Hi, our planetary research group wants its own orbiter to study a metal-rich asteroid, plus the turnover dolly it gets built and tested on. One set a year at most. The solar wings come later from their own supplier, so deliver without them but ready for them: each wing has to turn ±180° against 40 N m and sends down 60 A at 100 V.

We supply four 4.5 kW Hall thrusters of 0.28 N. They must push through the centre of mass as the tanks empty. Carry at least 500 L of xenon at 186 bar and 130 L of nitrogen at 310 bar. The outer of two magnetometers and the 9 kg gamma-ray sensor sit at least 1.8 m ahead of the body, measured to their middles, with the magnetometers 0.6 m apart or more. There's also a neutron sensor, two cameras and a 22 cm laser telescope. The X-band dish (7.1 to 8.5 GHz) must be at least 1.8 m across. Losing any one attitude actuator mustn't cost us pointing. The launcher holds us by a 1,194 mm clamp band and pushes at 6 g along the axis. Out at the asteroid we can spare 1.1 kW for heating. Nothing may thrust or fire before separation, except in tests with an operator's stop button.

On the ground the probe is dry and wingless. The dolly must roll it right round and bring it from lying to upright, leave its sides open to work on, and hold still in a power cut. The hall door is 4.2 m wide and 5 m high, there's 9 m clear inside, and the floor takes 7 t. This is a premium job: reliability comes before price. It'll be made in our sheet-metal, welding and machining shop, which can't wind or lay up carbon and won't buy dies or moulds for a single probe.

## Design

## What the launch and the hall ask

I budget 1,620 kg dry with wings. The gas adds about 1,130 kg, so 2,750 kg leaves the pad. At 6 g that is 2,750 × 9.81 × 6 = 162 kN through a 1,194 mm circle. On the ground the probe weighs 1,340 kg without its wings, and turning it over loads the dolly more than anything else.

## A tube on the clamp band's own diameter

A box frame with the tanks on its walls would carry their load out to the corners and back to the ring. I use a central tube of 1,194 mm instead, straight above the clamp band, with all the tanks inside. It is 3 mm 5052 sheet, rolled and seam-welded. At a row of four 130 mm handholes 9,670 mm² is left, so even the whole load would stress it by only 162,000 / 9,670 = 17 MPa. A flawless tube buckles at 0.605 × 70,000 × 3 / 596 = 213 MPa; dents and handholes could take three quarters of that and still leave three times the load. The launch lip is cut in one piece from a rolled aluminium ring, so no weld can warp the seat.

One 500 L sphere would be 985 mm across and would fit, but it would have to be developed for a single probe. Seven bought 82 L tanks give 574 L, one in the middle and six round it, with 14 mm to the tube's wall. Three 50 L tanks hold the nitrogen. All ten bolt to a welded box deck, and their far ends slide, so pressure can stretch them. Full, they weigh about 1.34 t, which at 6 g presses the deck onto six welded ledges with 79 kN, 13 kN each. Its 24 M8 screws only hold it down.

## Walls that are also radiators

Decks, webs and walls are sandwiches of two 0.8 mm aluminium skins on 24 mm honeycomb, laser-cut and bonded. The electronics sit on the two side walls. Eleven heat pipes in each wall run from under the boxes to louvres and white radiator plates.

The wall screws float 2 mm each way in their bushes, so they only clamp. Two reamed 8 mm pins in each cleat take the shear. With an estimated 370 kg on a side wall, its folded wing included, 6 g puts 22 kN on 20 pins, 1.1 kN each.

## Keeping the thrust on the centre of mass

A thruster fixed to the body is simplest. But a 50 mm miss at 0.28 N gives 0.014 N m, which fills a 40 N m s reaction wheel in 48 minutes. So each pair of thrusters rides on a two-axis arm.

The arm's joint is 1.52 m off the probe's axis and about 1.1 m behind the dry probe's centre of mass, so the first axis works near atan(1.1 / 1.52) = 36°. Its range is −36° to 90°. The thrusters sit about 0.23 and 0.52 m off centre at a distance of 1.88 m, so they need about 7° and 15° inward. Canting the outer one by 15° leaves the second axis little to do.

For launch, two 8 mm pins in double shear lock each arm. An arm of 35 kg at 6 g pushes with 2.1 kN about 0.25 m above these pins, which stand 90 mm apart. If they held it alone, each would see 2.1 × 0.25 / 0.09 = 5.8 kN from the tipping and half the push across it, 5.9 kN together, or just under 3 kN on each shear plane against a rating of 3 kN. The first joint takes a share, but little is left to spare, so before release the pins must move further apart or get stronger pullers.

## One actuator for six axes

Both wing drives and all four arm joints use the same actuator: a stepper behind a 160:1 strain-wave gear, in a turned aluminium housing. The motor gives 1.1 N m × 160 × 60 % = 105.6 N m, and the gear is rated at 87 N m. A wing asks 40 N m.

In flight an arm mostly works against its own cables. On the ground the two 8.5 kg thrusters alone put 8.5 × 9.81 × (0.22 + 0.51) = 61 N m on the second axis. I estimate 82 N m for the whole arm, too close to 87 N m, so a test rig must carry an unlocked arm.

The arm's cables run through the hollow shafts and only twist. The xenon line is 2 mm tube, with a coil at each axis. Slip rings take the wing current: 24 rings of 10 A, or 120 A each way.

## Four wheels, any three of which will do

The reaction wheels lean at 35° in a pyramid, so any three cover all directions. Each has a turned stainless flywheel of about 0.064 kg m², which at 6,000 rpm stores 40 N m s. A matched pair of angular contact bearings carries it. A driver shared by two wheels would take both with it when it failed, so each wheel has a driver and a current-limited supply of its own. Two drivers share a case on each side wall, with a metal wall between them. Twelve cold gas jets unload the wheels.

## Booms and dish sharing one face

A lone 80 mm mast with the 9 kg gamma-ray sensor 2.0 m out would ring at about 5 Hz. Welded trusses of sawn aluminium tube load their members mostly along their length. They are fixed, so nothing has to unfold. Every foot is screwed to a solid block between the deck's skins.

A dish centred on the axis would run into the trusses' inner struts, so it sits 230 mm to the other side and leans 7.5° away. It is two skins on 24 mm of honeycomb, spun over mandrels because press dies are ruled out. Whether your shop can turn these mandrels itself, and spin 2 m across, I still have to ask. A feed at the focus would hang both waveguides 0.6 m out in front. A horn at the dish's centre with a 296 mm subreflector keeps them behind. The flat middle that carries the horn is 400 mm across and costs (0.4 / 2)² = 4 % of the dish. The 26 mm horn bore cuts off at 6.8 GHz, below the band.

The laser telescope looks out through a sunshade with a lid that opens once. The lid asks under 2 N m on the ground, and its motor gives 3 N m.

## Turning it over from behind

Tilting about the centre of mass needs little torque, but puts towers against the side walls. I hold the probe by its launch ring alone and tilt it behind the ring, which leaves its sides open. That costs 1,340 × 9.81 × about 1.9 m = 25 kN m. With the turntable and the all-aluminium structure I estimate 32 kN m, against a gearbox rated at 36 kN m.

Full tanks would add 1,130 × 9.81 × about 1.7 m = 19 kN m. On the way down the motor's own relay would hardly notice, because the self-locking worm carries the load. So strain gauges on the gearbox's ring gear measure the torque, and at 36 kN m the starter lets the probe go only back toward upright.

At the gearbox's 54 kN m peak, twelve 20 mm dowels on a 120 mm radius see 119 MPa of shear, and the 300 × 300 × 8 mm cradle beam about 40 MPa. The roll drive's 6 kN m can turn the probe with its mass 0.45 m off centre. Both drives have self-locking worms, and a cam switch ends the tilt at 0° and 90°.

The frame is welded from sawn steel sections and laser-cut plate. It stands on four 5 t jacks and rolls on four 3 t castors.

## Dead until it separates

Each half of the probe has an arming loop without software: a plug, then either of two separation switches or the test rack's stop button, then a relay and a contactor. On the dolly, pillars hold the switches open, so the stop button rules. But a switch that sticks closed would bypass the button, and so would all four once the crane lifts the probe off the pillars. On the ground a test plug with a contact of the stop button in series therefore takes the arming plug's place until the probe is on the launcher and the loop beyond the plug measures open. Without the rack's lead on its back, the test plug is open too. The arming plugs wait beside it on two blind sockets.

## Order of assembly and service

- The panels are bonded, and the tanks go into the tube.
- The decks and webs follow, then the side walls with their boxes. These are cabled and plumbed through the open top and bottom.
- The top and bottom walls close the body. Arms, instruments, blankets, dish and trusses follow.
- The last plugs and gas welds are made through four hatches.
- For service, the xenon tanks come out behind once the launch flange is unscrewed, and the nitrogen tanks in front with the forward deck.

## Check against the brief

- **Gas:** met, 574 L for 500 L at 186 bar and 150 L for 130 L at 310 bar.
- **Sensors:** met. The outer magnetometer is 2.13 m ahead, the gamma-ray sensor 2.01 m, and the magnetometers are 0.70 m apart. The neutron sensor, both cameras and the laser telescope are in the model.
- **Dish:** met, 2.0 m for 1.8 m. Its shape and gain are to be tested.
- **Thrust aim:** to be tested, because it is tight. At 36° of the first axis the inner thruster needs −7° of the second, and I estimate only −11° is free. Full tanks move the centre of mass about 0.1 m aft, which brings the first axis down to about 33° and leaves less room. The full range opens once the first axis is past 70°. The clearance at 33° must be worked out before release; if it is under 7°, the arm needs a taller base.
- **Wings:** met, 87 N m for 40 N m, ±180°, and slip rings for 120 A where 60 A flow.
- **Loss of one actuator:** met for a wheel or its driver, since either costs one wheel of four. With a jet gone the wheels still point the probe, but unloading them with the other eleven is to be tested.
- **Launch:** the ring fits the 1,194 mm band. Strength under 6 g and vibration is to be tested, above all at the arm locks once they are strengthened.
- **Heating:** met, 943 W installed of 1,100 W. Whether that holds temperature is to be tested in vacuum.
- **Arming:** to be changed, then tested. With the test plugs in, the stop button opens both loops even if a switch sticks closed. On the launcher, one switch closing early would still arm its half and leave only software in the way. Each switch therefore needs a second one in series, which isn't in the model yet.
- **Turning and holding:** rolling and holding are met for a dry probe. Tilting it is to be checked, because the tenth or so of torque to spare rests on estimated masses. Add up the drawn masses before the gearbox is ordered, and choose a larger one if they ask more than 36 kN m. Weigh the probe on the crane before it is first laid down. Never tilt it with full tanks. The overload stop at 36 kN m is to be tested with a known weight before the probe goes on.
- **Hall:** met. The set is 3.74 m wide and 4.5 m high lying down, for a door of 4.2 by 5 m, and sweeps to about 8.1 m of the 9 m at the worst tilt and roll. Hook height for lifting the probe off must be checked separately.
- **Floor:** met at 5.54 t by the mass budget. Steel and aluminium as drawn may bring it to about 6.2 t, still under 7 t. Part of that extra mass is the price of doing without carbon, and the rest is in the dolly. Even if all of it flew, the tube's stress at launch would rise from 17 to about 21 MPa.
- **Price:** not costed.

design.py (build123d, millimetres) builds the pieces and their assembly, and ends with product, the parts list, where each made piece names the folder of its shop programs. Its other words: bodies: what moves as one, the first standing still; joins: how the copies of a body hold; joints: a tree, each at 0 in the pose drawn; couples: gears, screws, belts and cables; cables: drawn only; order: each copy with the way it comes from, and how far; show: about six seconds of the product at work; yearly: how many are made in a year; spec: the ratings, loads, sizes and flows of such a product; drives: what moves each axis; tools: tool points with their payload. Part 1 of 7:

FILE: design.py
"""Asteroid probe, blanketed and without its wings, lying on its turnover dolly."""

import math
from contextlib import contextmanager
from dataclasses import dataclass

from build123d import *


UP, DOWN, BASED = (0, 0, 1), (0, 0, -1), (Align.CENTER, Align.CENTER, Align.MIN)
PITCH = {3: 0.5, 4: 0.7, 5: 0.8, 6: 1, 8: 1.25, 10: 1.5, 12: 1.75, 14: 2, 16: 2, 20: 2.5, 24: 3}  # ISO coarse threads
CLEAR = {3: 3.4, 4: 4.5, 5: 5.5, 6: 6.6, 8: 9, 12: 13.5, 16: 17.5}  # ISO 273 medium holes
FOOT_HOLE = 6  # for M5 in feet that lie several bends apart
SOCKET_PITCH = 0.75  # panel sockets are M10 x 0.75
CAP_HEAD = {3: (5.5, 2.5), 4: (7, 3), 5: (8.5, 4), 6: (10, 5), 8: (13, 6), 12: (18, 10), 16: (24, 14), 20: (30, 17)}  # ISO 4762: head, key


def polar(radius, angle):
    return radius * math.cos(math.radians(angle)), radius * math.sin(math.radians(angle))


def ring(radius, count, start=0):
    return [polar(radius, start + 360 * k / count) for k in range(count)]


def grid(dx, dy):
    return [(-dx, -dy), (dx, -dy), (dx, dy), (-dx, dy)]


def rect(x0, y0, x1, y1, radius=0):
    return [(x0, y0, radius), (x1, y0, radius), (x1, y1, radius), (x0, y1, radius)]


def centred(length, width, radius=0):
    return rect(-length / 2, -width / 2, length / 2, width / 2, radius)


def moved(spots, x, y, turn=0):
    c, s = polar(1, turn)
    return [(x + c * p[0] - s * p[1], y + s * p[0] + c * p[1], *p[2:]) for p in spots]


def sized(diameter, spots):
    return [(diameter, *p[:2]) for p in spots]


def frame(origin, z, x):
    return Plane(origin, x_dir=x, z_dir=z).location


def point(place, x=0, y=0, z=0):
    return (place * Pos(x, y, z)).position


def heading(place, way=UP):
    return point(place, *way) - place.position


@dataclass
class Leg:
    """One flat of a folded sheet: length between sharp corners, the fold after it, and its cut."""
    length: float
    turn: float = 0
    outline: list = None
    holes: list = ()
    windows: list = ()


@dataclass
class Fold:
    thickness: float
    radius: float
    span: tuple
    legs: list

    def frame(self, index):
        place = Location()
        for leg in self.legs[:index]:
            place = place * Pos(leg.length, 0, 0) * Rot(0, -leg.turn, 0)
        return place

    def setback(self, index):
        turn = self.legs[index].turn if index >= 0 else 0
        return (self.radius + self.thickness * (turn > 0)) * math.tan(math.radians(abs(turn)) / 2)


@dataclass
class Panel:
    """A sandwich panel: tapped inserts, bushes for M5 wall screws, for M8 and for shear pins, ports, heat pipes, hatches and hard points."""
    name: str
    outline: list
    inserts: list = ()
    wall_screws: list = ()
    bushes: list = ()
    ports: list = ()
    pipes: list = ()
    hatches: list = ()
    pins: list = ()
    hard_points: list = ()


# ---- Body. The probe's own y runs aft from the forward deck, and its axis lies AXIS_HEIGHT above the floor.
AXIS_HEIGHT = 2650
HALF_WIDTH, HALF_DEPTH, LENGTH = 1100, 1200, 2500
SKIN, CORE = 0.8, 24
PANEL = CORE + 2 * SKIN
INNER_X, INNER_Z = HALF_WIDTH - PANEL, HALF_DEPTH - PANEL
INSERT_D, BUSH_D, POTTING = 14, 20, 0.1
WALL_WASHER, WALL_SCREW = (15, 1.2), 35  # an M5 wall screw floats 2 each way in its bush, and only clamps
SHEAR_PIN, PIN_BUSH_D, CLEAT_PIN = (8, 32), 30, 120  # two pins a cleat carry a wall's shear
LINED_PORTS, LINING = (10, 24, 30, 40, 90), 1.5  # cable ways of these sizes have a bush
BLANKET, FOIL, MIRROR_T = 2, 0.5, 1
CLEAT_LENGTH, CLEAT_LEG, CLEAT_WALL, CLEAT_SCREW, CLEAT_GAUGE = 900, 40, 6, 350, 22
CLEAT_Y, CLEAT_Z, CLEAT_X = (600, 1900), (-600, 600), (-550, 550)
TUBE_OD, TUBE_WALL = 1194, 3
RING_OD, RING_T, RING_BOLTS = 1290, 10, ring(625, 12)  # under the forward deck
AFT_RING_OD, AFT_RING_T, LAUNCH_BOLTS = 1300, 20, ring(612, 72)  # the tube passes through the aft deck, and this ring bears on the launch flange itself
FLANGE_OD, FLANGE_ID, DECK_BOLTS = 1400, 1040, ring(680, 36, 5)  # the aft deck lies on the flange's rim, outside the launch loads
TUBE_END = LENGTH - AFT_RING_T
TUBE_LENGTH = TUBE_END - PANEL - RING_T
TUBE_PORT, TUBE_PORT_Y, TUBE_PORT_ANGLES = 14, 2150, (25, 40, 205, 220)  # each half's gas lines, and its leads, leave the tube here
HANDHOLE_D, HANDHOLES = 130, [(angle, y) for y in (130, 760) for angle in range(45, 360, 90)]  # to the nitrogen manifold and the tank nuts
BAY_COVER_D, BAY_COVER_BOLTS = 1110, ring(535, 12)  # comes off for the xenon manifold
ASCENT_BORE, ASCENT_PORT, ASCENT_FLANGE, ASCENT_LIFT = 240, 244, 280, 65  # 450 cm2 each: one for the 2 m3 in the tube, four for the 9 m3 round it
ASCENT_SPOTS = grid(430, 970)
LAUNCH_LENGTH, LAUNCH_FLANGE_T = 100, 15
LIP_OD, LIP_BORE, LIP_EDGE, LIP_FLANK, LIP_SPIGOT = 1215, 1184, 5.7, 15, (1209.2, 2.5)  # the 1194 clamp-band interface; the flank in degrees
LIP_FOOT_ID, LIP_FOOT_T, LIP_BOLT_R = 1120, 12, 577
LIP_BOLTS, ADAPTER_BOLTS = ring(LIP_BOLT_R, 72, 2.5), ring(LIP_BOLT_R, 18, 5)
STRIKER_SPOTS = ADAPTER_BOLTS[2::9] + ADAPTER_BOLTS[7::9]  # each presses a separation switch, two for each half
SWITCH_SPOTS, SWITCH_HIGH, SWITCH_STEM = [(-x, z) for x, z in STRIKER_SPOTS], 63, 25
UMBILICAL_SPOTS, UMBILICAL_FLANGE, UMBILICAL_BOLTS = [(780, 150), (-780, -150)], (90, 6), ring(36, 4, 45)
HEAT_PIPE_BORE, HEAT_PIPE_LENGTHS = 16, {"Heat pipe": 2200, "Short heat pipe": 1100}
HEAT_PIPES = (  # they run fore and aft, from under the boxes to the mirrors and louvres
    [("Heat pipe", LENGTH / 2, v) for v in (430, 520, 603, 773, 950, -960)]
    + [("Short heat pipe", 690, v) for v in (-430, -640)] + [("Short heat pipe", 1830, v) for v in (-300, -440, -570)])
WEB_NOTCH, DRIVE_NOTCH, WEB_GAP = (52, 20), (260, 260), 2  # the gap takes up the shrinkage of the tube's welds
ANGLE_T, ANGLE_LEG, TUBE_ANGLE_LENGTH, DECK_ANGLE_LENGTH, TUBE_ANGLE_Y, DECK_ANGLE_R = 1.5, 40, 1150, 340, (665, 1835), 850
ANGLE_SCREWS = (-130, 0, 130)  # the forward deck is screwed to the webs, so that it can come off
HATCH, HATCH_LAP, HATCH_T = (460, 560), 30, 1.5  # the harness is plugged and the last gas welds are made through these
PATCH_LAP = 25  # a patch of blanket is taped over each hatch
HATCH_BOLTS = [(i * (HATCH[0] + HATCH_LAP) / 2, k * (HATCH[1] + HATCH_LAP) / 2) for i in (-1, 0, 1) for k in (-1, 0, 1) if i or k]
HATCH_SPOTS = {"top": [(-540, 1250), (540, 1250)], "bottom": [(-540, 1250), (540, 1790)]}

PROBE = Pos(0, 0, AXIS_HEIGHT)
SIDES = (PROBE, PROBE * Rot(0, 180, 0))  # the two halves are the same, half a turn apart
RADIATOR = frame((HALF_WIDTH, 0, 0), (1, 0, 0), (0, 1, 0))
THRUSTER_WALL = Pos(0, 0, HALF_DEPTH)
TOP, BOTTOM = (side * THRUSTER_WALL for side in SIDES)
FORE = PROBE * frame((0, 0, 0), (0, -1, 0), (1, 0, 0))
AFT = PROBE * frame((0, LENGTH, 0), (0, 1, 0), (-1, 0, 0))

# ---- Tanks, all inside the central tube
XENON_D, XENON_LENGTH, NITROGEN_D, NITROGEN_LENGTH, TANK_WALL = 380, 900, 370, 620, 5  # 82 and 50 litres
TANK_BOSS, TANK_STUD = 16, 38
XENON_SPOTS, NITROGEN_SPOTS = [(0, 0), *ring(390, 6)], ring(225, 3, 30)
XENON_Y, TANK_GROWTH = 1016, 6  # the xenon tanks' shoulders; a full tank is 5.5 longer
TANK_DECK_D, TANK_DECK_T, TANK_CAP_D, TANK_CAP_T = 1176, 12, 1080, 6  # a welded box that bears all ten tanks, 6 clear of the tube all round
TANK_RIB_T, TANK_RIB_HIGH, TANK_RIB_TAB, TANK_RIB_PITCH = 6, 120, 50, 100
TANK_RIBS = {"Middle": 45, "Inner": 293, "Outer": 383}  # a pair on either side of each row of tanks
LEDGE_ID, LEDGE_T, LEDGE_ARC, LEDGE_COUNT, TANK_DECK_BOLTS = 1110, 9, 58, 6, ring(572, 24, 7.5)
GAS_WAYS = sized(40, ring(480, 2, 30))
BULKHEAD_T, BULKHEAD_WINDOWS = 8, sized(200, ring(225, 3, 90)) + sized(170, ring(460, 6, 30))  # two of these steady the tanks' sliding pins
SHOE, SHOE_R, SHOE_SCREW, SHOE_ANGLES = (40, 70, 20), 567, 2, range(18, 360, 60)  # its wall screws stand 2 degrees to each side

# ---- Film heaters, each with its own thermostats
FILM_T, THERMOSTAT_D, THERMOSTAT_H = 0.5, 14, 6
PANEL_HEATER, PANEL_HEATER_SPOTS, VALVE_HEATER, VALVE_HEATER_X = (300, 70), [(1210, 603), (1210, 773), (1700, -960), (330, -640)], (18, 50), 18  # over the heat pipes
TANK_HEATER, TANK_HEATER_Z, ACTUATOR_HEATER, ACTUATOR_HEATER_Z = (300, 120), -466, 36, -44  # length and arc, and the band's width

# ---- Radiator wall: places are (aft, up) and a turn
LOUVRE_LENGTH, LOUVRE_WIDE, LOUVRE_NARROW, LOUVRE_HIGH, LOUVRE_BAR, BLADE_PITCH = 540, 400, 200, 66, 24, 60
WIDE_LOUVRES = [(450, -15, 0), (440, -685, 0), (970, -760, 90), (2160, -340, 0), (2160, 385, 0)]
NARROW_LOUVRES = [(2160, 25, 0), (1295, -450, 90), (1755, -385, 90), (1265, 545, 90), (1705, 485, 90)]
GUARD_T, GUARD_HOLE, GUARD_PITCH = 3, 20, 52
MIRRORS = {"Narrow mirror": (225, 615, 200, 510), "Large mirror": (795, 720, 490, 830),
           "Aft mirror": (2190, -915, 490, 320), "White patch": (770, -350, 420, 190)}
POST_SPOTS = [(60, 1120), (60, 60), (900, 120), (60, -1090), (2130, -660), (2230, 680), (1480, 860), (1640, -740)]
POST_BASE, POST_D, POST_TIP, POST_LENGTH = 110, 84, 56, 200
POST_FOOT, POST_BOLTS, POST_BORE, RELEASE_NUT = 8, ring(48, 6, 30), 24, (38, 50)
HOIST_BOLTS = [(90, v + 40 * k - 100) for v in (-600, 600) for k in range(6)]  # take the fittings of the crane's sling
WING_SPOT, WING_PLATE_D, WING_PLATE_T, WING_PORT, WING_BOLTS = (1250, 0), 260, 8, 150, ring(113, 6, 30)
FORK_D, FORK_T, FORK_LUG, FORK_HIGH, FORK_GAP, FORK_PIN = 130, 8, (14, 44), 52, 80, 10  # takes the wing's root hinge
FORK_SOCKETS, POWER_THREAD, POWER_PITCH = ring(50, 2, 90), 14, 1  # the slip ring's two leads are parked here until the wing is fitted
SKIN_PLUG_D, SKIN_PLUG_FLANGE, SKIN_PLUG_OUT, SKIN_PLUG_SPOTS = 44, 56, 16, [(1460, -90), (1150, -1090), (2200, 830)]  # the test cables plug in here
WAVEGUIDE_FLANGE, WAVEGUIDE_D, AMPLIFIER_PORT = (48, 6), 32, 32  # WR-112, and its height on the amplifier's forward end
BOX_FLANGE, BOX_FOOT = 20, 5
BOXES = {  # on the inner face: place, then length, width and height
    "Battery": (1660, -440, 520, 400, 260), "Power processor": (1715, 660, 520, 330, 140),
    "Power control unit": (980, -560, 480, 360, 220), "Flight computer": (330, -430, 300, 240, 220),
    "Power distribution unit": (790, 520, 360, 260, 200), "Transponder": (250, 380, 180, 170, 115),
    "Tube amplifier": (790, 950, 380, 160, 100), "Gyro unit": (340, -1000, 230, 170, 130),
    "Gas feed unit": (2130, 250, 300, 200, 110), "Wheel driver": (2170, -270, 220, 160, 90)}
DRIVE_BOX_SPOT, DRIVE_BOX, DRIVE_BOX_WALL, DRIVE_LID_T = (1330, 330), (340, 140, 34), 4, 2
DRIVE_BOX_BOLTS, DRIVE_BOSS_D, DRIVE_BOSS_H, DRIVE_SLOT = grid(161, 61), 8, 5, (14, 14)
BOARD_SIZE, BOARD_T, BOARD_HOLES, BOARD_X, BOARD_PLUG = (50, 90), 1.6, grid(20, 40), (-116, -58, 0, 58, 116), 39

# ---- Geared actuator, six alike. z = 0 is the reducer's seat, and the output looks up.
REDUCER_OD, REDUCER_FLANGE, REDUCER_BODY, REDUCER_DEPTH, REDUCER_FACE = 115, 9, 90, 27.5, 21  # hollow unit 25
REDUCER_LENGTH, REDUCER_BORE, REDUCER_SHAFT, REDUCER_OUT_D, REDUCER_IN_D, RATIO = 55.5, 29, 35, 76, 42, 160
REDUCER_BOLTS, OUTPUT_BOLTS, INPUT_BOLTS = ring(51, 12), ring(28.5, 12), ring(17.75, 6)
INPUT_Z = REDUCER_FACE + 1 - REDUCER_LENGTH
STATOR_OD, STATOR_ID, STATOR_STACK, STATOR_Z, END_WINDING, ROTOR_BORE, AIR_GAP = 85, 64, 20, -65, 5, 51, 0.3
HOUSING_OD, HOUSING_END, MOUNT_OD, MOUNT_T, MOUNT_BOLTS = 98, -85, 146, 8, ring(66, 6, 30)
MOUNT_BORE = REDUCER_OD + 0.4
HUB_BORE, HUB_WEB, TAIL_BEARING, TAIL_Z = 43, 4.5, (50, 65, 7), -89
CAP_END, CAP_BOLTS, CAP_SPIGOT, SOCKET_Z, SOCKET_OUT = -97, ring(45, 4, 45), 82, -75, 7
OUTPUT_FACE, OUTPUT_PILOT, OUTPUT_SKIRT, LINER_OD, LINER_WALL = 28, 40, (82, 2.5), 25, 1.5
TAIL_PITCH, TAIL_BALL, TAIL_BALLS, WAVE_SPRING, WAVE_T = 57.5, 3.75, 28, (57, 64.5, 3), 0.5
SENSOR_D, SENSOR_T, SENSOR_BOLTS, SLIP_RING_D, SLIP_RING_LENGTH = 56, 12, ring(37, 2), 64, 80

# ---- Thruster arm: x toward the thrusters, z away from the wall, the origin where the two axes cross
ARM_SPOT, ARM_HEIGHT, ARM_T, ARM_BEND = (-10, 2280), 320, 8, 12
ELBOW_X, ELBOW_Y, ELBOW_HALF, EAR = -108, 68, 80, 44
FIRST_SEAT, SECOND_SEAT = ELBOW_X - OUTPUT_FACE, ELBOW_Y + MOUNT_T
GUSSET_T, SPAR_T, SPAR_HALF, SPAR_TIP = 6, 18, 55, 170
ARM_SIDE, ARM_FLOOR, ARM_EDGE = SECOND_SEAT + OUTPUT_FACE + SPAR_T, -88, -180
THRUSTER_SPOT, THRUSTER_PORT, THRUSTER_BOLTS = (220, -50), 170, ring(117, 4, 45)
STAND_OFF, SHIELD_T, SHIELD_HOLES = (12, 21), 0.5, [(24, 0, 0), (10, -50, 15), (10, -20, 15)]
SHELF_X, SHELF_KINK, SHELF_SEAT, SHELF_HALF, SHELF_BOLTS = 85, 370, 125, 130, ((20, 80, 140, 200, 250), (30, 90, 150))
CANT = 15  # the outer thruster leans out, so that either one aims through the centre of mass within 10 degrees of yaw
LOCK_X, LOCK_Z, LOCK_PINS, LOCK_PIN, LOCK_STROKE = 356, -260, (-45, 45), 8, 22  # between the thrusters: two pins in double shear
LOCK_T, LOCK_GAP, LOCK_EDGE, LOCK_FOOT, LOCK_HALF, LOCK_BOLTS = 6, 2, 15, 70, 110, [(u, v) for u in (12, 44) for v in (-95, 0, 95)]
LOCK_REACH, PULLER_D, PULLER_LENGTH, PULLER_BOLTS = 2 * (LOCK_T + LOCK_GAP) + ARM_T + 3, 32, 60, [(0, -24), (0, 24)]
THRUSTER_D, THRUSTER_BASE, THRUSTER_HIGH, CHANNEL = 210, 250, 115, (100, 140)
CATHODE_SPOTS, THRUSTER_GUARD_BOLTS = [polar(123, 80), polar(123, 100)], ring(92, 3, 30)
THRUSTER_GUARD_D, THRUSTER_GUARD_DEEP = 286, 60
CONTROLLER, CONTROLLER_SPOTS, CONTROLLER_BOLTS = (60, 70, 36), [(150, 62, 90), (255, 62, 90)], [(0, -44), (0, 44)]
BASE_HALF, BASE_FOOT, BASE_TOP, BASE_CORNER, BASE_BOLTS = 100, 250, 90, 40, [(u, v) for u in (20, 80, 140, 200) for v in (-80, 80)]
HOOD_LENGTH, YAW_SOCKET_TURN = 210, 120
FIRST_RANGE, SECOND_RANGE = [-36, 90], [-36, 36]

# ---- Reaction wheels, in a pyramid on the aft deck
WHEEL_SPOTS, WHEEL_SKEW = [(x, y, math.degrees(math.atan2(y, x))) for x, y in grid(740, 790)], 35
WHEEL_BASE_D, WHEEL_BASE_T, WHEEL_BOSS_D, WHEEL_BOSS_H = 290, 9, 62, 66
WHEEL_BOLTS, WHEEL_COVER_D, WHEEL_COVER_H, COVER_T = ring(138, 6), 254, 84, 1.5
FLYWHEEL_D, FLYWHEEL_RIM, FLYWHEEL_HIGH, FLYWHEEL_WEB, FLYWHEEL_BOLTS = 240, 20, 42, 6, ring(16, 4)
SPIN_BEARING, SPIN_RACE, SPIN_BEARING_Z, SPIN_FLANGE_Z, SPIN_TAIL_Z = (15, 32, 30), 9, 36, 69, 12  # two 7002 and their spacers
FLYWHEEL_BORE, TRIM_HOLES, TRIM_DEPTH = 20, ring((FLYWHEEL_D - FLYWHEEL_RIM) / 2, 12), 8  # set screws in both faces of the rim balance it to 2 g mm
WHEEL_RECESS, WHEEL_SOCKET, VENT_D = (58, 2), (14, 0), 10
CUP_BORE, CUP_DEEP, CUP_FLANGE, CUP_T, CUP_BOLTS = 48, 20, 80, 3, ring(35, 3, 60)  # the room behind the socket
WIRE_GUARD_T, WIRE_WAY = 1, (6, 20.5, 0)  # the leads come straight down from the winding, outside the rotor
SPIN_SHOULDER, SPIN_THROAT, RETAINER_T, RETAINER_BOLTS, SPIN_WASHER = 19, 28, 2, ring(25.5, 4), (22, 3)
SPIN_STATOR, SPIN_STATOR_Z, SPIN_OVERHANG, SPIN_AIR_GAP = (50, 34, 14), 13, 2, 0.6
WHEEL_SLOPE, WHEEL_FOOT, WHEEL_HALF = 330, 45, 150

# ---- Dish: z along the beam from the back of its flat middle
DISH_RIM, DISH_LEAN, DISH_R, DISH_FOCUS, DISH_FLAT, DISH_LIP = (0, -745, -230), 7.5, 1000, 600, 200, 70
DISH_T, DISH_CORNER = 1.2, 10
DISH_ARCS, BACK_ARCS, BACK_T, GLUE_LINE = 5, 4, 1, 0.05  # core and back skin end short of the vents
DISH_BACK = CORE + BACK_T
DISH_VENTS, DISH_VENT_D, DISH_VENT_R = 48, 25, 950  # 236 cm2 let out the 1.2 m3 under the cover during the ascent
DISH_BOWL = (DISH_R ** 2 - DISH_FLAT ** 2) / (4 * DISH_FOCUS)
DISH_DEEP = DISH_T + DISH_BOWL + DISH_LIP
DISH = PROBE * Pos(DISH_RIM) * Rot(90 + DISH_LEAN, 0, 0) * Pos(0, 0, -DISH_DEEP)
RADOME_R, RADOME_HIGH, RADOME_SKIRT, RADOME_TIP, RADOME_T = DISH_R + DISH_T + 0.05, 310, 25, 60, 1
DISH_HUB_D, DISH_HUB_T, FEED_PLATE_D, FEED_PLATE_T, DISH_BOLTS, DISH_EYE = 500, 10, 370, 5, ring(170, 12, 15), 170
HUB_EYE, FEED_EYE, LAUNCHER_D, LAUNCHER_LENGTH = 60, 28, 40, 37
HUB_BACK = DISH_BACK + DISH_HUB_T
POLARISER_FLANGE, POLARISER_BOLTS, POLARISER_PORT = (96, 5), grid(14, 38), (36, 70)  # a port for each amplifier: across, and behind the hub
HORN_D, HORN_LENGTH, WAVEGUIDE, SUBREFLECTOR_D, SUBREFLECTOR_Z = 110, 130, 26, 260, 560  # the waveguide cuts off at 6.8 GHz
SUBREFLECTOR_RIM, HORN_MOUTH = 18, 20
STAY_TUBE, STAY_FOOT, STAY_HEAD = (12, 1.5), (165, 54), 5  # three pairs, spread by these angles at foot and head
RIM_TAB, RIM_TABS, RIM_TAB_R, SEAM_TAPE, SEAMS, SEAM_TAPE_R = (16, 22), 36, 990, (920, 16), 3, 540  # on the cover's cone
DISH_FEET, DISH_FOOT = [(*moved([polar(365, a)], 0, DISH_RIM[2])[0], a) for a in (90, 210, 330)], 150
DISH_SOLES = [(x, z, a + 45) for x, z, a in DISH_FEET]

# ---- Boom trusses: (x, z) on the magnetometer's side; the other side is its mirror image
FOOT_T, NODE_T, MID_Y, APEX_Y, MAG_TIP_Y = 10, 20, -1060, -1780, -2200
MAST, MAG_MAST_D, GAMMA_MAST_D, STRUT_D, BRACE_D, TIE_D = (1000, 1000), 50, 80, 40, 32, 16
TENT_X, TENT_Z, APEX_X, APEX_Z, CENTRE_X, SIDE_X = 1065, 1060, 860, 830, 110, 1035
MID_CORNER, SIDE_NODE, APEX_PORT = 930, (1000, 515, TENT_X, 705), (20, 945, 950)
FOOT_SIDE, FOOT_BOLTS = 110, ring(60, 4, 45)  # every foot is screwed all round its struts, to a solid block in the deck
CORNER_FOOT_BOLTS = moved(grid(50, 48), *MAST) + [(866, 965), (866, 1048), (1000, 845)]
CORNER_BLOCK = [(APEX_X - 10, 945, 8), (975, APEX_Z, 8), (TENT_X, APEX_Z, 8), (TENT_X, TENT_Z, 8), (APEX_X - 10, TENT_Z, 8)]
FOOT_X = TENT_X - FOOT_SIDE / 2
SIDE_FOOT, FAR_FOOT, INNER_FOOT, INNER_TURN = (FOOT_X, 115), (-FOOT_X, -950), (480, 720), 20
FEET = [(*SIDE_FOOT, 0), (-FOOT_X, SIDE_FOOT[1], 0), (*FAR_FOOT, 0), (*INNER_FOOT, -INNER_TURN), (-INNER_FOOT[0], INNER_FOOT[1], INNER_TURN)]
DECK_FACE, MID_FACE, APEX_FACE = -FOOT_T, MID_Y - NODE_T, APEX_Y - NODE_T
X_WAY, Y_WAY = (1, 0, 0), (0, 1, 0)
STRUTS = {
    "Upper apex strut": (STRUT_D, 2, (905, APEX_Y, 1010), (60, MID_FACE, 1010), Y_WAY),
    "Lower apex strut": (STRUT_D, 2, (905, APEX_Y, 905), (60, MID_FACE, 880), Y_WAY),
    "Side apex strut": (STRUT_D, 2, (1010, APEX_Y, 885), (SIDE_X, MID_FACE, 640), Y_WAY),
    "Cross strut": (STRUT_D, 2, (60, MID_Y, 1010), (905, DECK_FACE, 1010), Y_WAY),
    "Inner strut": (STRUT_D, 2, (60, MID_Y, 880), (INNER_FOOT[0], DECK_FACE, INNER_FOOT[1]), Y_WAY),
    "Side strut": (STRUT_D, 2, (SIDE_X, MID_Y, 624), (FOOT_X, DECK_FACE, SIDE_FOOT[1]), Y_WAY),
    "Corner brace": (BRACE_D, 2, (SIDE_X, MID_Y, 678), (SIDE_X, DECK_FACE, 890), Y_WAY),
    "Top tie": (TIE_D, 2, (CENTRE_X, MID_Y - NODE_T / 2, MAST[1]), (MID_CORNER, MID_Y - NODE_T / 2, MAST[1]), X_WAY),
    "Slant tie": (TIE_D, 2, (CENTRE_X, MID_Y - NODE_T / 2, 855), (SIDE_NODE[0], MID_Y - NODE_T / 2, 660), X_WAY),
    "Side tie": (TIE_D, 2, (SIDE_X, MID_Y - NODE_T / 2, SIDE_NODE[3]), (SIDE_X, MID_Y - NODE_T / 2, MID_CORNER), UP)}
SINGLE_STRUTS = {
    "Lower magnetometer mast": (MAG_MAST_D, 2, (MAST[0], MID_Y, MAST[1]), (MAST[0], DECK_FACE, MAST[1]), Y_WAY),
    "Upper magnetometer mast": (MAG_MAST_D, 2, (MAST[0], APEX_Y, MAST[1]), (MAST[0], MID_FACE, MAST[1]), Y_WAY),
    "Tip mast": (MAG_MAST_D, 2, (MAST[0], MAG_TIP_Y, MAST[1]), (MAST[0], APEX_FACE, MAST[1]), Y_WAY),
    "Lower gamma mast": (GAMMA_MAST_D, 2, (-MAST[0], MID_Y, MAST[1]), (-MAST[0], DECK_FACE, MAST[1]), Y_WAY),
    "Upper gamma mast": (GAMMA_MAST_D, 2, (-MAST[0], APEX_Y, MAST[1]), (-MAST[0], MID_FACE, MAST[1]), Y_WAY),
    "Far strut": (STRUT_D, 2, (-SIDE_X, MID_Y, 556), (FAR_FOOT[0], DECK_FACE, FAR_FOOT[1]), Y_WAY)}
MAGNETOMETER_Y, MAGNETOMETER_D, MAGNETOMETER_H, SENSOR_FEET = (-1430, -2130), 84, 100, [(-50, 0), (50, 0)]
SADDLE_HALF, SADDLE_TOP = 62, 45
GAMMA_BOX, GAMMA_WALL, GAMMA_LENGTH, GAMMA_NOSE, GAMMA_FOOT = (200, 220), 5, 500, 30, 7
GAMMA_SPOT, GAMMA_D, GAMMA_BOLTS, GAMMA_RADIATOR = (-(APEX_X + TENT_X) / 2, -2010), 130, grid(80, 150), rect(-240, -55, 240, 65, 8)
GAMMA_RADIATOR_BOLTS, GAMMA_PORT = [(-100, 0), (100, 0)], 12

# ---- Tent of blankets over the trusses: corners on the magnetometer's side
SEAM_X, SEAM_Z, SEAM_Y = TENT_X + BLANKET / 2, TENT_Z + BLANKET / 2, APEX_FACE - BLANKET
APEX_TOP, APEX_LOW = (APEX_X - BLANKET, SEAM_Y, SEAM_Z), (APEX_X - BLANKET, SEAM_Y, APEX_Z - BLANKET)
APEX_OUT_TOP, APEX_OUT_LOW = (SEAM_X, SEAM_Y, SEAM_Z), (SEAM_X, SEAM_Y, APEX_Z - BLANKET)
RIDGE_TOP, RIDGE_LOW, SHOULDER, HEM = (0, -1120, SEAM_Z), (0, -1120, 812), (SEAM_X, -1110, 490), (SEAM_X, -840, 90)
COLLAR = [tuple(point(PROBE.inverse() * DISH, *polar(DISH_R + 35, 90 - a), DISH_DEEP - DISH_LIP / 2)) for a in (0, 22, 44, 66)]
DECK_TOP = (SEAM_X, -BLANKET, SEAM_Z)
ROOF = [APEX_OUT_TOP, APEX_TOP, RIDGE_TOP, (0, -BLANKET, SEAM_Z), DECK_TOP]
GORES = {
    "Near roof gore": ROOF, "Far roof gore": ROOF,
    "Front gore": [APEX_TOP, APEX_LOW, RIDGE_LOW, RIDGE_TOP],
    "Chin gore": [APEX_LOW, APEX_OUT_LOW, SHOULDER],
    "Cheek gore": [APEX_LOW, SHOULDER, RIDGE_LOW],
    "Throat gore": [RIDGE_LOW, SHOULDER, COLLAR[1]],
    "Crown gore": [RIDGE_LOW, COLLAR[1], COLLAR[0]],
    "Upper collar gore": [SHOULDER, COLLAR[2], COLLAR[1]],
    "Lower collar gore": [SHOULDER, COLLAR[3], COLLAR[2]],
    "Hem gore": [SHOULDER, HEM, COLLAR[3]],
    "Near flank gore": [APEX_OUT_TOP, DECK_TOP, (SEAM_X, -BLANKET, 240), HEM, SHOULDER, APEX_OUT_LOW],
    "Far flank gore": [APEX_OUT_TOP, DECK_TOP, (SEAM_X, -BLANKET, -1030), HEM, SHOULDER, (SEAM_X, -1310, 270), APEX_OUT_LOW]}
TAB, TAB_PITCH, TAB_INSET = (56, 24), 250, 55
FOIL_STRIP, DECK_FOIL, WALL_FOIL = (470, 50), [(480, -960), (1050, -510)], [(352, 615, 90)]
GORE_FOIL = {"Near flank gore": [((SEAM_X, -420, 1025), 0), ((SEAM_X, -260, 230), 10)], "Chin gore": [((1030, -1570, 715), 90)]}  # on the near side: middle, and turn

# ---- Laser terminal on the lower wall: z along the sunshade from its bulkhead
LASER_SPOT, LASER_HEIGHT, SHADE_OD, SHADE_WALL, SHADE_LENGTH = (560, 530), 185, 340, 1.5, 1120
LASER_T, LASER_BEND, LASER_FOOT, LASER_HALF, STAY_Y, STAY_HALF = 5, 8, 60, 250, 110, 230
LASER_FEET, SHADE_BOLTS, ISOLATOR_SPOTS, ISOLATOR_LENGTH = [(20, -200), (20, 0), (20, 200)], ring(153, 6), grid(130, 130), 70
COLLAR_OD, COLLAR_T, COLLAR_LENGTH, LID_T, LID_ACROSS = 410, 6, 130, 2, 380
BAND_OD, BAND_WALL = COLLAR_OD - 6, 2
HINGE_Y, HINGE_Z, LID_ARM_T, LID_BOLTS, LID_MOTOR_D, LID_SHAFT = 240, 30, 16, [(0, 60), (0, 150)], 36, 8
LID_BRACKET_X, LID_BRACKET_BOLTS, LID_MOTOR_BOLTS, LID_OPEN = 22, [(12, -24), (12, 24)], ring(13, 2, 90), 110
CATCH, CATCH_Z, CATCH_GAP, CATCH_BOLTS, LATCH_FOOT, LATCH_BOLTS = (30, 16, 30), 24, 7, [(-10, 0), (10, 0)], 50, [(12, -26), (12, 26)]
HOUSE_HALF, HOUSE_SIDE, HOUSE_FACET, HOUSE_LENGTH, HOUSE_FOOT, HOUSE_T = 330, 270, 190, 920, 30, 1

# ---- Cameras, trackers, antennas, jets
CAMERA_SPOTS, CAMERA_BOX, CAMERA_BASE_T, CAMERA_BOLTS = [(-170, 720), (-600, 620)], (150, 130, 28), 4, grid(63, 53)
FILTER_WHEEL_D, FILTER_R, FILTER_D, FILTER_Z, FILTER_T, CAMERA_PORT = 100, 34, 20, 9, 3, (100, 24, 0)
FILTER_MOTOR_BOLTS, DETECTOR_BOLTS = ring(8.5, 2, 90), [(FILTER_R, -22), (FILTER_R, 22)]
TELESCOPE_D, TELESCOPE_LENGTH, BAFFLE, LENS_THREAD, LENS_PITCH = 90, 170, 240, 24, 1.5
TRACKER_SPOT, TRACKER_SLOPE, TRACKER_LEAN, TRACKER_BOLTS = (-190, 450), 140, 25, grid(42, 42)
HORN_SPOTS, LOW_GAIN_D, LOW_GAIN_PORT, LOW_GAIN_BOLTS = {"top": (-550, 180), "bottom": (-550, 180), "aft": (-200, 900)}, 150, 46, ring(65, 3, 90)
JET_SPOTS, AFT_JET_SPOTS = [(x, y) for x in (-980, 980) for y in (150, 2370)], grid(880, 350)
JET_BLOCK, JET_FLANGE, JET_BOLTS, JET_THREAD = (40, 40, 50), (80, 5), [(-31, 0), (31, 0)], 14
JET_STUB, JET_LEAD, JET_PORT = (6.35, 120), (5, 0, 16), (30, 0, 5)  # the stub of 1/4 inch tube is orbital-welded to its line inside the body
SUN_SPOTS, SUN_SENSOR, SUN_BOLTS = [(-900, 1700), (900, 1700)], (60, 36, 24), [(-24, 0), (24, 0)]
FILL_SPOTS = [(-880, 130), (-880, 210)]  # xenon and nitrogen, on the aft deck
PATCH_SPOT, PATCH, PATCH_SOCKETS = (560, -500), (280, 260, 80), [(u, v) for u in (60, 140, 220) for v in (-60, 60)]
ARMING_SOCKETS, STOP_SOCKET = (0, 2), 4  # the near and the far half's arming plugs, and the ground rack's stop button
PLUG_REST = [(100, 0), (180, 0)]  # blind sockets, where the arming plugs wait while the test plugs are in
FEED_PORTS, BOOM_PORTS = sized(40, [(720, 155), (-720, -155)]), sized(24, [(-880, 700), (880, 700)])


# ---- Dolly
def beside_worm(spots):
    return [(x, y) for x, y in spots if y > 0 or abs(x) > WORM_LENGTH / 2 + 15]


WORM_LENGTH, SLEW_FOOT = 300, 28
BEAM_X, BEAM_WIDE, BEAM_HIGH, BEAM_WALL, BEAM_TOP, BEAM_Y = 1470, 200, 320, 8, 800, (-830, 3800)
KEEL_HIGH, KEEL_Y, END_CAP_T, JACK_Y = 200, (-260, 3560), 6, (20, 3280)
CROSS_Y, CROSS_WIDE, CROSS_T, CROSS_TOP, CROSS_DEEP, CROSS_DROP, CROSS_KNEE = (-630, 3530), 260, 8, 810, 290, 150, 1000
TOW_X, TOW_Z, TOW_EYE, TOW_BAR, TOW_BOSS, TOW_POST = 1100, 675, (90, 130), 18, (80, 20), (52, 44)
TREAD, SHORT_TREAD, TREAD_T = (400, 110), (170, 110), 1
BEAM_COVER, BEAM_COVER_SPOT, BEAM_COVER_RIM, BEAM_COVER_T = (360, 280), (1050, 430), 30, 2
CASTOR_X, CASTOR_D, CASTOR_TRAIL, CASTOR_LIFT, JACK_STROKE = 1190, 400, 70, 20, 60
PAD, PAD_T, PAD_BOLTS, TOP_PLATE_T = (255, 200), 20, grid(105, 80), 16  # the top plate of a heavy castor, holes 210 x 160
CRADLE_Y, CRADLE_T, CRADLE_HALF, CRADLE_WAIST, CRADLE_END, CRADLE_RIM = 2950, 15, 1850, 1510, 1260, 85
CRADLE_WINDOWS = [[(1250, 760), (1410, 330), (1250, 240)], [(1420, 130), (1250, -10), (1420, -250)], [(1250, -290), (1410, -480), (1370, -860), (1250, -860)]]
CRADLE_LIGHTENING = [rect(-560, 900, 560, 1270, 60), rect(-560, -1270, 560, -900, 60), *[rect(s * 860, y, s * 1130, y + 900, 60) for s in (1, -1) for y in (-1270, 370)]]
YOKE, YOKE_HALF, YOKE_CAP_T, RIB, RIB_X, RIB_TOP = 300, 1300, 20, (150, 200), 700, 3900
TILT_Y, TILT_Z, TILT_RANGE = CRADLE_Y + CRADLE_T + YOKE / 2, 2410, [0, 90]  # at 90 the probe stands on its launch ring
TRUNNION_D, TRUNNION_LENGTH, EAR_T, TRUNNION_BOLTS = 80, 145, 20, ring(100, 4, 45)
UNIT_FLANGE, UNIT_SPIGOT, UNIT_HIGH, UNIT_HOLE, UNIT_RING = (240, 18), (170, 16), 42, 23, (-15.3, 67.3)  # UCFC216, from its seat
TRUNNION_STUB, CAM_SHAFT, CAM_SET_Z, CAM_GAP = (30, 25), 12, 12, 5  # the trunnion's end turns the limit switch
CAM_CASE, CAM_BOLTS, CAM_FOOT, CAM_FEET = (90, 90, 100), grid(30, 30), 75, [(30, -60), (30, 60)]
COUPLING, COUPLING_BOLTS = (280, 20), ring(120, 12)  # the gearbox's output flange
DOWEL, COUPLING_DOWELS, TILT_DOWELS = (20, 40), ring(120, 12, 15), ring(215, 8)  # they carry the peak torque without friction
CAP_LEDGE = 15  # room for a fillet weld as thick as the beam's wall
TILT_FLANGE, TILT_SPIGOT, TILT_BOLTS, TILT_PLATE_T = (480, 30), 360, ring(215, 16, 11.25), 20  # slim enough for the turntable's corners to pass
TILT_PLATE_NOSE = 245  # the radius that the turntable's back sweeps round as it tilts
TILT_STAGES, TILT_WORM, TILT_MOTOR = [(390, 240), (290, 400)], (260, 280, 170), (180, 340)
TOWER_Y, TOWER_DEEP, TOWER_TOP, RAKE, RAKE_T = CRADLE_Y + CRADLE_T + YOKE, 400, 2540, (400, 1350), 5
TABLE, TABLE_T, ROLL_DRIVE = (2540, 2660), 12, (1200, 1400, 1580, 100)  # bore, race, outside, height
TABLE_BOLTS, SLEW_BOLTS, ADAPTER_WALL, ADAPTER_FLANGE_T = ring(655, 24), beside_worm(ring(768, 24, 7.5)), 8, 15
CHOCK_T = 3  # the rings are levelled on the weldments and bedded in resin
ADAPTER_HIGH, BAND, BAND_LUG, BAND_GAP = 50, (1200, 1232, 30), (34, 25), 20
CONSOLE_Y, CONSOLE_LENGTH, CONSOLE_LOW, CONSOLE_LEAN, CONSOLE_T, CONSOLE_SOLE = -330, 540, 170, 30, 2, 3
CONSOLE_BOLTS, STARTER, STARTER_BOLTS = grid(60, 292), (90, 140, 70), [(0, -55), (0, 55)]
FRAME_EARTH, LUG_T, LUG_TAIL, CLIP_HIGH, LEAD_PORT = (0, -190), 1, 18, 12, (30, 700, -865)

ALUMINIUM, SHEET, STEEL, STAINLESS = "aluminium 6061-T6", "aluminium 5052-H32", "mild steel S235", "stainless steel 303"
BLACK, WHITE, SILVER, RED, MAROON = "#17181b paint", "#f1f1f1 paint", "aluminium", "#b01826 paint", "#5e2330 paint"
FILM, SILVER_FILM, GOLD_FILM, DARK = "#1a1b1e plastic", "#d4d6da plastic", "#d9a928 plastic", "#3a3c40 paint"


# ---- Folded pieces
def louvre_bolts(width):
    return grid((LOUVRE_LENGTH - LOUVRE_BAR) / 2, (width - LOUVRE_BAR) / 2)


def box_bolts(name):
    length, width = BOXES[name][2:4]
    reach, across = length / 2 - 15, (width + BOX_FLANGE) / 2
    return grid(reach, across) + grid(reach / 2, across) * (length > 400)


def output_holes(u, v):
    return [(OUTPUT_PILOT + 0.2, u, v), *sized(CLEAR[4], moved(OUTPUT_BOLTS, u, v))]


def mount_holes(u, v):
    return [(MOUNT_BORE, u, v), *sized(5, moved(MOUNT_BOLTS, u, v))]


def leaning(height):
    return height / math.cos(math.radians(DISH_LEAN))


ARM_BASE = Fold(ARM_T, ARM_BEND, (-BASE_HALF, BASE_HALF), [
    Leg(BASE_FOOT, 90, holes=sized(CLEAR[5], BASE_BOLTS)),
    Leg(ARM_HEIGHT + BASE_TOP, 0, [(0, -BASE_HALF), (ARM_HEIGHT + BASE_TOP, -BASE_HALF, BASE_CORNER), (ARM_HEIGHT + BASE_TOP, BASE_HALF, BASE_CORNER), (0, BASE_HALF)],
        [*mount_holes(ARM_HEIGHT, 0), (60, 95, 0)])])
BASE_X = FIRST_SEAT - MOUNT_T - BASE_FOOT
HOOD = Fold(BLANKET, BASE_CORNER, (0, HOOD_LENGTH), [Leg(ARM_HEIGHT + 40, -90), Leg(2 * BASE_HALF, -90), Leg(ARM_HEIGHT + 40)])
ELBOW = Fold(ARM_T, ARM_BEND, (-ELBOW_HALF, ELBOW_HALF), [
    Leg(EAR + ELBOW_Y, 90, [(0, -ELBOW_HALF, 20), (EAR + ELBOW_Y, -ELBOW_HALF), (EAR + ELBOW_Y, ELBOW_HALF), (0, ELBOW_HALF, 20)], output_holes(EAR, 0)),
    Leg(ELBOW_HALF - ELBOW_X, 0, [(0, -ELBOW_HALF), (ELBOW_HALF - ELBOW_X, -ELBOW_HALF, 75), (ELBOW_HALF - ELBOW_X, ELBOW_HALF, 75), (0, ELBOW_HALF)], mount_holes(-ELBOW_X, 0))])


def on_shelf(spots):
    return moved(spots, -SHELF_X, 0)


SHELF_TIP, SPAR_BOLTS = SHELF_SEAT + SHELF_HALF, [[(u, ARM_SIDE - SPAR_T / 2) for u in row] for row in SHELF_BOLTS]
SHELF = Fold(ARM_T, ARM_BEND, (ARM_EDGE, ARM_SIDE), [
    Leg(SHELF_KINK - SHELF_X, -CANT, [(0, ARM_EDGE, 80), (SHELF_KINK - SHELF_X, ARM_EDGE), (SHELF_KINK - SHELF_X, ARM_SIDE), (0, ARM_SIDE)],
        sized(THRUSTER_PORT, on_shelf([THRUSTER_SPOT])) + sized(5, on_shelf(moved(THRUSTER_BOLTS, *THRUSTER_SPOT))) + sized(CLEAR[6], SPAR_BOLTS[0])
        + sized(4, on_shelf([p for s in CONTROLLER_SPOTS for p in moved(CONTROLLER_BOLTS, *s)]))),
    Leg(SHELF_TIP, 0, [(0, ARM_EDGE), (SHELF_TIP, ARM_EDGE, THRUSTER_BASE / 2), (SHELF_TIP, THRUSTER_SPOT[1] + SHELF_HALF - 40, 40), (SPAR_TIP, ARM_SIDE), (0, ARM_SIDE)],
        [(THRUSTER_PORT, SHELF_SEAT, THRUSTER_SPOT[1]), *sized(5, moved(THRUSTER_BOLTS, SHELF_SEAT, THRUSTER_SPOT[1])), *sized(CLEAR[6], SPAR_BOLTS[1])])])
SHELF_FRAME = Pos(SHELF_X, 0, ARM_FLOOR)
THRUSTER_LIFT = STAND_OFF[1] + SHIELD_T
THRUSTER_SEATS = [Pos(*THRUSTER_SPOT, ARM_FLOOR + ARM_T + THRUSTER_LIFT), SHELF_FRAME * SHELF.frame(1) * Pos(SHELF_SEAT, THRUSTER_SPOT[1], ARM_T + THRUSTER_LIFT)]
LOCK_HIGH, LOCK_HEAD = ARM_HEIGHT + LOCK_Z, LOCK_PINS[1] + PULLER_BOLTS[1][1] + 9
LOCK_STAND = Fold(LOCK_T, 8, (-LOCK_HALF, LOCK_HALF), [
    Leg(LOCK_FOOT, 90, holes=sized(CLEAR[5], LOCK_BOLTS)),
    Leg(LOCK_HIGH + LOCK_EDGE, 0, [(0, -LOCK_HALF), (20, -LOCK_HALF), (LOCK_HIGH + LOCK_EDGE, -LOCK_HEAD, 10), (LOCK_HIGH + LOCK_EDGE, LOCK_HEAD, 10), (20, LOCK_HALF), (0, LOCK_HALF)],
        [hole for y in LOCK_PINS for hole in ((LOCK_PIN + 0.5, LOCK_HIGH, y), *sized(4, moved(PULLER_BOLTS, LOCK_HIGH, y)))])])
WEB_LEAN = math.degrees(math.asin((PANEL + ANGLE_LEG) / TUBE_OD))  # the tube falls away by this under the middle of an angle's leg
TUBE_ANGLE = Fold(ANGLE_T, 3, (-TUBE_ANGLE_LENGTH / 2, TUBE_ANGLE_LENGTH / 2), [Leg(ANGLE_LEG, 90 - WEB_LEAN), Leg(ANGLE_LEG)])
DECK_ANGLE = Fold(ANGLE_T, 3, (-DECK_ANGLE_LENGTH / 2, DECK_ANGLE_LENGTH / 2), [Leg(ANGLE_LEG, 90), Leg(ANGLE_LEG)])
BOLTED_ANGLE = Fold(ANGLE_T, 3, DECK_ANGLE.span, [Leg(ANGLE_LEG, 90), Leg(ANGLE_LEG, holes=[(FOOT_HOLE, CLEAT_GAUGE, v) for v in ANGLE_SCREWS])])
WHEEL_RUN, WHEEL_RISE = polar(WHEEL_SLOPE, WHEEL_SKEW)
WHEEL_BRACKET = Fold(6, 8, (-WHEEL_HALF, WHEEL_HALF), [
    Leg(WHEEL_FOOT, WHEEL_SKEW, holes=sized(FOOT_HOLE, [(14, -125), (14, 125)])),
    Leg(WHEEL_SLOPE, -90 - WHEEL_SKEW, holes=[(CUP_FLANGE + 6, WHEEL_SLOPE / 2, 0), *sized(5, moved(WHEEL_BOLTS, WHEEL_SLOPE / 2, 0, 30))]),
    Leg(WHEEL_RISE, 90, holes=sized(90, [(WHEEL_RISE / 2, -70), (WHEEL_RISE / 2, 70)])),
    Leg(WHEEL_FOOT, holes=sized(FOOT_HOLE, [(WHEEL_FOOT - 14, -125), (WHEEL_FOOT - 14, 125)]))])
TRACKER_BRACKET = Fold(5, 6, (-60, 60), [
    Leg(35, TRACKER_LEAN, holes=sized(FOOT_HOLE, [(11, -42), (11, 42)])),
    Leg(TRACKER_SLOPE, -2 * TRACKER_LEAN, holes=[(30, TRACKER_SLOPE / 2, 0), *sized(5, moved(TRACKER_BOLTS, TRACKER_SLOPE / 2 + 6, 0))]),
    Leg(TRACKER_SLOPE, TRACKER_LEAN, holes=[(30, TRACKER_SLOPE / 2, 0), *sized(5, moved(TRACKER_BOLTS, TRACKER_SLOPE / 2 - 6, 0))]),
    Leg(35, holes=sized(FOOT_HOLE, [(24, -42), (24, 42)]))])
PATCH_PANEL = Fold(3, 4, (-PATCH[1] / 2, PATCH[1] / 2), [
    Leg(30, 90, holes=sized(FOOT_HOLE, [(10, -100), (10, 100)])), Leg(PATCH[2], -90),
    Leg(PATCH[0], -90, holes=sized(10.3, PATCH_SOCKETS + PLUG_REST)), Leg(PATCH[2], 90), Leg(30, holes=sized(FOOT_HOLE, [(20, -100), (20, 100)]))])
LASER_AXIS = leaning(LASER_HEIGHT)
LASER_BULKHEAD = Fold(LASER_T, LASER_BEND, (-LASER_HALF, LASER_HALF), [
    Leg(LASER_FOOT, 90 + DISH_LEAN, holes=sized(CLEAR[5], LASER_FEET)),
    Leg(2 * LASER_AXIS, 0, [(0, -LASER_HALF), (LASER_AXIS + 100, -LASER_HALF), (2 * LASER_AXIS, -160), (2 * LASER_AXIS, 160), (LASER_AXIS + 100, LASER_HALF), (0, LASER_HALF)],
        [(250, LASER_AXIS, 0), *sized(CLEAR[5], moved(SHADE_BOLTS, LASER_AXIS, 0, 30)), *sized(CLEAR[8], moved(ISOLATOR_SPOTS, LASER_AXIS, 0))])])

LASER_FRAME = frame((LASER_SPOT[0], LASER_SPOT[1] + LASER_FOOT, 0), UP, (0, -1, 0))
SHADE = LASER_FRAME * LASER_BULKHEAD.frame(1) * frame((LASER_AXIS, 0, 0), DOWN, (0, -1, 0))  # y looks toward the wall
STAY_FRAME = frame((LASER_SPOT[0], STAY_Y + LASER_FOOT, 0), UP, (0, -1, 0))
STAY_AXIS = LASER_AXIS + (LASER_SPOT[1] - STAY_Y) * math.sin(math.radians(DISH_LEAN))
STAY_FEET = [LASER_FEET[0], LASER_FEET[-1]]
SHADE_STAY = Fold(LASER_T, LASER_BEND, (-STAY_HALF, STAY_HALF), [
    Leg(LASER_FOOT, 90 + DISH_LEAN, holes=sized(CLEAR[5], STAY_FEET)),
    Leg(STAY_AXIS + 190, 0, [(0, -STAY_HALF), (40, -STAY_HALF), (STAY_AXIS + 190, -178, 170), (STAY_AXIS + 190, 178, 170), (40, STAY_HALF), (0, STAY_HALF)],
        [(SHADE_OD + 0.4, STAY_AXIS, 0), (70, 85, -160), (70, 85, 160)])])
HOUSE_RUN = HOUSE_FACET * math.cos(math.radians(45))
HOUSE_BOLTS = [-380, 0, 380]
LASER_HOUSE = Fold(HOUSE_T, 3, (-HOUSE_LENGTH / 2, HOUSE_LENGTH / 2), [
    Leg(HOUSE_FOOT, 90, holes=[(CLEAR[5], 12, v) for v in HOUSE_BOLTS]), Leg(HOUSE_SIDE, -45), Leg(HOUSE_FACET, -45), Leg(2 * (HOUSE_HALF - HOUSE_RUN), -45),
    Leg(HOUSE_FACET, -45), Leg(HOUSE_SIDE, 90), Leg(HOUSE_FOOT, holes=[(CLEAR[5], HOUSE_FOOT - 12, v) for v in HOUSE_BOLTS])])
HOUSE_FRAME = Pos(LASER_SPOT[0] - HOUSE_HALF - HOUSE_FOOT, LASER_SPOT[1] + HOUSE_LENGTH / 2 - 10, 0)
LID_BRACKET = Fold(3, 4, (-34, 34), [
    Leg(90, 90, holes=sized(CLEAR[5], LID_BRACKET_BOLTS)),
    Leg(HINGE_Z + 22, 0, [(0, -34), (HINGE_Z + 22, -34, 15), (HINGE_Z + 22, 34, 15), (0, 34)], [(12, HINGE_Z, 0), *sized(CLEAR[3], moved(LID_MOTOR_BOLTS, HINGE_Z, 0))])])
LID_BRACKET_FRAME = Pos(LID_BRACKET_X + LID_BRACKET.legs[0].length, HINGE_Y, 0) * Rot(0, 0, 180)
LATCH_BRACKET = Fold(3, 4, (-34, 34), [
    Leg(LATCH_FOOT, 90, holes=sized(CLEAR[5], LATCH_BOLTS)),
    Leg(CATCH_Z + 17, 0, [(0, -34), (CATCH_Z + 17, -34, 8), (CATCH_Z + 17, 34, 8), (0, 34)], [(LOCK_PIN + 0.5, CATCH_Z, 0), *sized(4, moved(PULLER_BOLTS, CATCH_Z, 0))])])
LATCH_Y, CATCH_Y = -LID_ACROSS / 2 - CATCH_GAP - LATCH_FOOT, (CATCH[1] - LID_ACROSS) / 2
LATCH_FRAME = Pos(0, LATCH_Y, 0) * Rot(0, 0, 90)
CROSS_HALF = BEAM_X - BEAM_WIDE / 2
CAM_X = YOKE_HALF + TRUNNION_LENGTH + TRUNNION_STUB[1] + CAM_GAP
CAM_BRACKET = Fold(3, 4, (-80, 80), [  # its feet float 0.5 each way, so that the switch finds the trunnion's axis
    Leg(CAM_FOOT, 90, holes=sized(7, CAM_FEET)), Leg(YOKE / 2 + 50, holes=[(20, YOKE / 2, 0), *sized(CLEAR[5], moved(CAM_BOLTS, YOKE / 2, 0))])])
CROSS_STRAP = Fold(CROSS_T, 12, (CROSS_T - CROSS_WIDE / 2, CROSS_WIDE / 2 - CROSS_T), [
    Leg(CROSS_HALF - CROSS_KNEE, -45), Leg(CROSS_DROP * math.sqrt(2), 45), Leg(2 * (CROSS_KNEE - CROSS_DROP), 45), Leg(CROSS_DROP * math.sqrt(2), -45), Leg(CROSS_HALF - CROSS_KNEE)])
CONSOLE_WIDE = BEAM_WIDE - 40
CONSOLE_SLOPE, CONSOLE_HIGH = CONSOLE_WIDE / math.cos(math.radians(CONSOLE_LEAN)), CONSOLE_LOW + CONSOLE_WIDE * math.tan(math.radians(CONSOLE_LEAN))
CONSOLE_BUTTONS = [(CONSOLE_SLOPE / 2 + u, v) for u, v in ((-30, -200), (0, 0), (-45, 190), (0, 190), (45, 190))]
STARTER_SPOT, CONSOLE_PORTS = (CONSOLE_HIGH - 70, 0), [(16.3, CONSOLE_HIGH - 70, -200), (16.3, CONSOLE_HIGH - 40, -230), (16.3, CONSOLE_HIGH - 100, -170), (16.3, CONSOLE_HIGH - 112, -230)]
CONSOLE_EARTH = (CONSOLE_HIGH - 70, 150)
CONSOLE = Fold(CONSOLE_T, 3, (-CONSOLE_LENGTH / 2, CONSOLE_LENGTH / 2), [
    Leg(CONSOLE_LOW, CONSOLE_LEAN - 90), Leg(CONSOLE_SLOPE, holes=sized(22.3, CONSOLE_BUTTONS))])


def feet(fold, place):
    """The screw holes in a folded piece's first and last flat, where it stands at place."""
    ends = {0, len(fold.legs) - 1} if len(fold.legs) > 2 else {0}
    return [tuple(point(place * fold.frame(k), u, v))[:2] for k in sorted(ends) for _, u, v in fold.legs[k].holes]


def spread(spots, places):
    return [p for place in places for p in moved(spots, *place)]


def jet_ports(spots):
    return sized(JET_PORT[0], moved(spots, *JET_PORT[1:]))


def both_sides(spots):
    return [(s * x, y) for s in (1, -1) for x, y in spots]


# ---- Panels. Each has its outer face on z = 0.
def along_cleats(middles, reach):
    return [m + s * reach for m in middles for s in (-1, 1)]


def radiator_fixings(reach):
    return ([(u, v) for u in DECK_ROWS for v in along_cleats(CLEAT_Z, reach)]
            + [(u, v) for v in (CLEAT_GAUGE - INNER_Z, -WEB_ROW, INNER_Z - CLEAT_GAUGE) for u in along_cleats(CLEAT_Y, reach)])


def wall_fixings(reach):
    return [(x, y) for y in DECK_ROWS for x in along_cleats(CLEAT_X, reach)] + [(WEB_ROW, y) for y in along_cleats(CLEAT_Y, reach)]


ARM_FRAME = Pos(*ARM_SPOT, ARM_HEIGHT) * Rot(0, 0, 180)
BASE_FRAME = ARM_FRAME * Pos(BASE_X, 0, -ARM_HEIGHT)
STAND_FRAMES = [ARM_FRAME * Pos(LOCK_X, 0, -ARM_HEIGHT) * Rot(0, 0, turn) * Pos(-ARM_T / 2 - LOCK_GAP - LOCK_FOOT, 0, 0) for turn in (0, 180)]
PULLER_SEATS = [STAND_FRAMES[0] * LOCK_STAND.frame(1) * Pos(LOCK_HIGH, y, LOCK_T) for y in LOCK_PINS]
LOCK_PORT = (10, *tuple(point(STAND_FRAMES[0], -40))[:2])
WHEEL_FRAMES = [Pos(x, y, 0) * Rot(0, 0, turn + 180) * Pos(-WHEEL_FOOT - WHEEL_RUN / 2, 0, 0) for x, y, turn in WHEEL_SPOTS]
ARM_PORT = (30, ARM_SPOT[0] + 440, ARM_SPOT[1])
DECK_ROWS, WEB_ROW = (PANEL + CLEAT_GAUGE, LENGTH - PANEL - CLEAT_GAUGE), PANEL / 2 + CLEAT_GAUGE
WALL_SCREWS, WALL_PINS = wall_fixings(CLEAT_SCREW), wall_fixings(CLEAT_PIN)
WALL_INSERTS = feet(ARM_BASE, BASE_FRAME) + [p for place in STAND_FRAMES for p in feet(LOCK_STAND, place)] + spread(JET_BOLTS, JET_SPOTS) + spread(SUN_BOLTS, SUN_SPOTS)
THRUSTER_WALL_OUTLINE, DECK_OUTLINE = rect(-INNER_X, 0, INNER_X, LENGTH), centred(2 * INNER_X, 2 * INNER_Z)
TRACKER_PORT, LASER_PORT = (24, TRACKER_SPOT[0] + 110, TRACKER_SPOT[1]), (30, LASER_SPOT[0] + 280, LASER_SPOT[1] + 200)
RADIATOR_PANEL = Panel(
    "Radiator", rect(0, -HALF_DEPTH, LENGTH, HALF_DEPTH),
    inserts=spread(louvre_bolts(LOUVRE_WIDE), WIDE_LOUVRES) + spread(louvre_bolts(LOUVRE_NARROW), NARROW_LOUVRES) + moved(WING_BOLTS, *WING_SPOT)
    + [p for name in BOXES for p in moved(box_bolts(name), *BOXES[name][:2])] + moved(DRIVE_BOX_BOLTS, *DRIVE_BOX_SPOT) + spread(POST_BOLTS, POST_SPOTS) + HOIST_BOLTS,
    wall_screws=radiator_fixings(CLEAT_SCREW), pins=radiator_fixings(CLEAT_PIN),
    ports=[(WING_PORT, *WING_SPOT), *sized(SKIN_PLUG_D, SKIN_PLUG_SPOTS), *sized(10, POST_SPOTS)], pipes=HEAT_PIPES)
BOOM_PANEL = Panel(
    "Boom wall", THRUSTER_WALL_OUTLINE, WALL_INSERTS + moved(LOW_GAIN_BOLTS, *HORN_SPOTS["top"]) + feet(TRACKER_BRACKET, Pos(*TRACKER_SPOT)) + spread(HATCH_BOLTS, HATCH_SPOTS["top"]),
    WALL_SCREWS, ports=[ARM_PORT, LOCK_PORT, TRACKER_PORT, *jet_ports(JET_SPOTS), *sized(10, SUN_SPOTS), (LOW_GAIN_PORT, *HORN_SPOTS["top"])], hatches=HATCH_SPOTS["top"], pins=WALL_PINS)
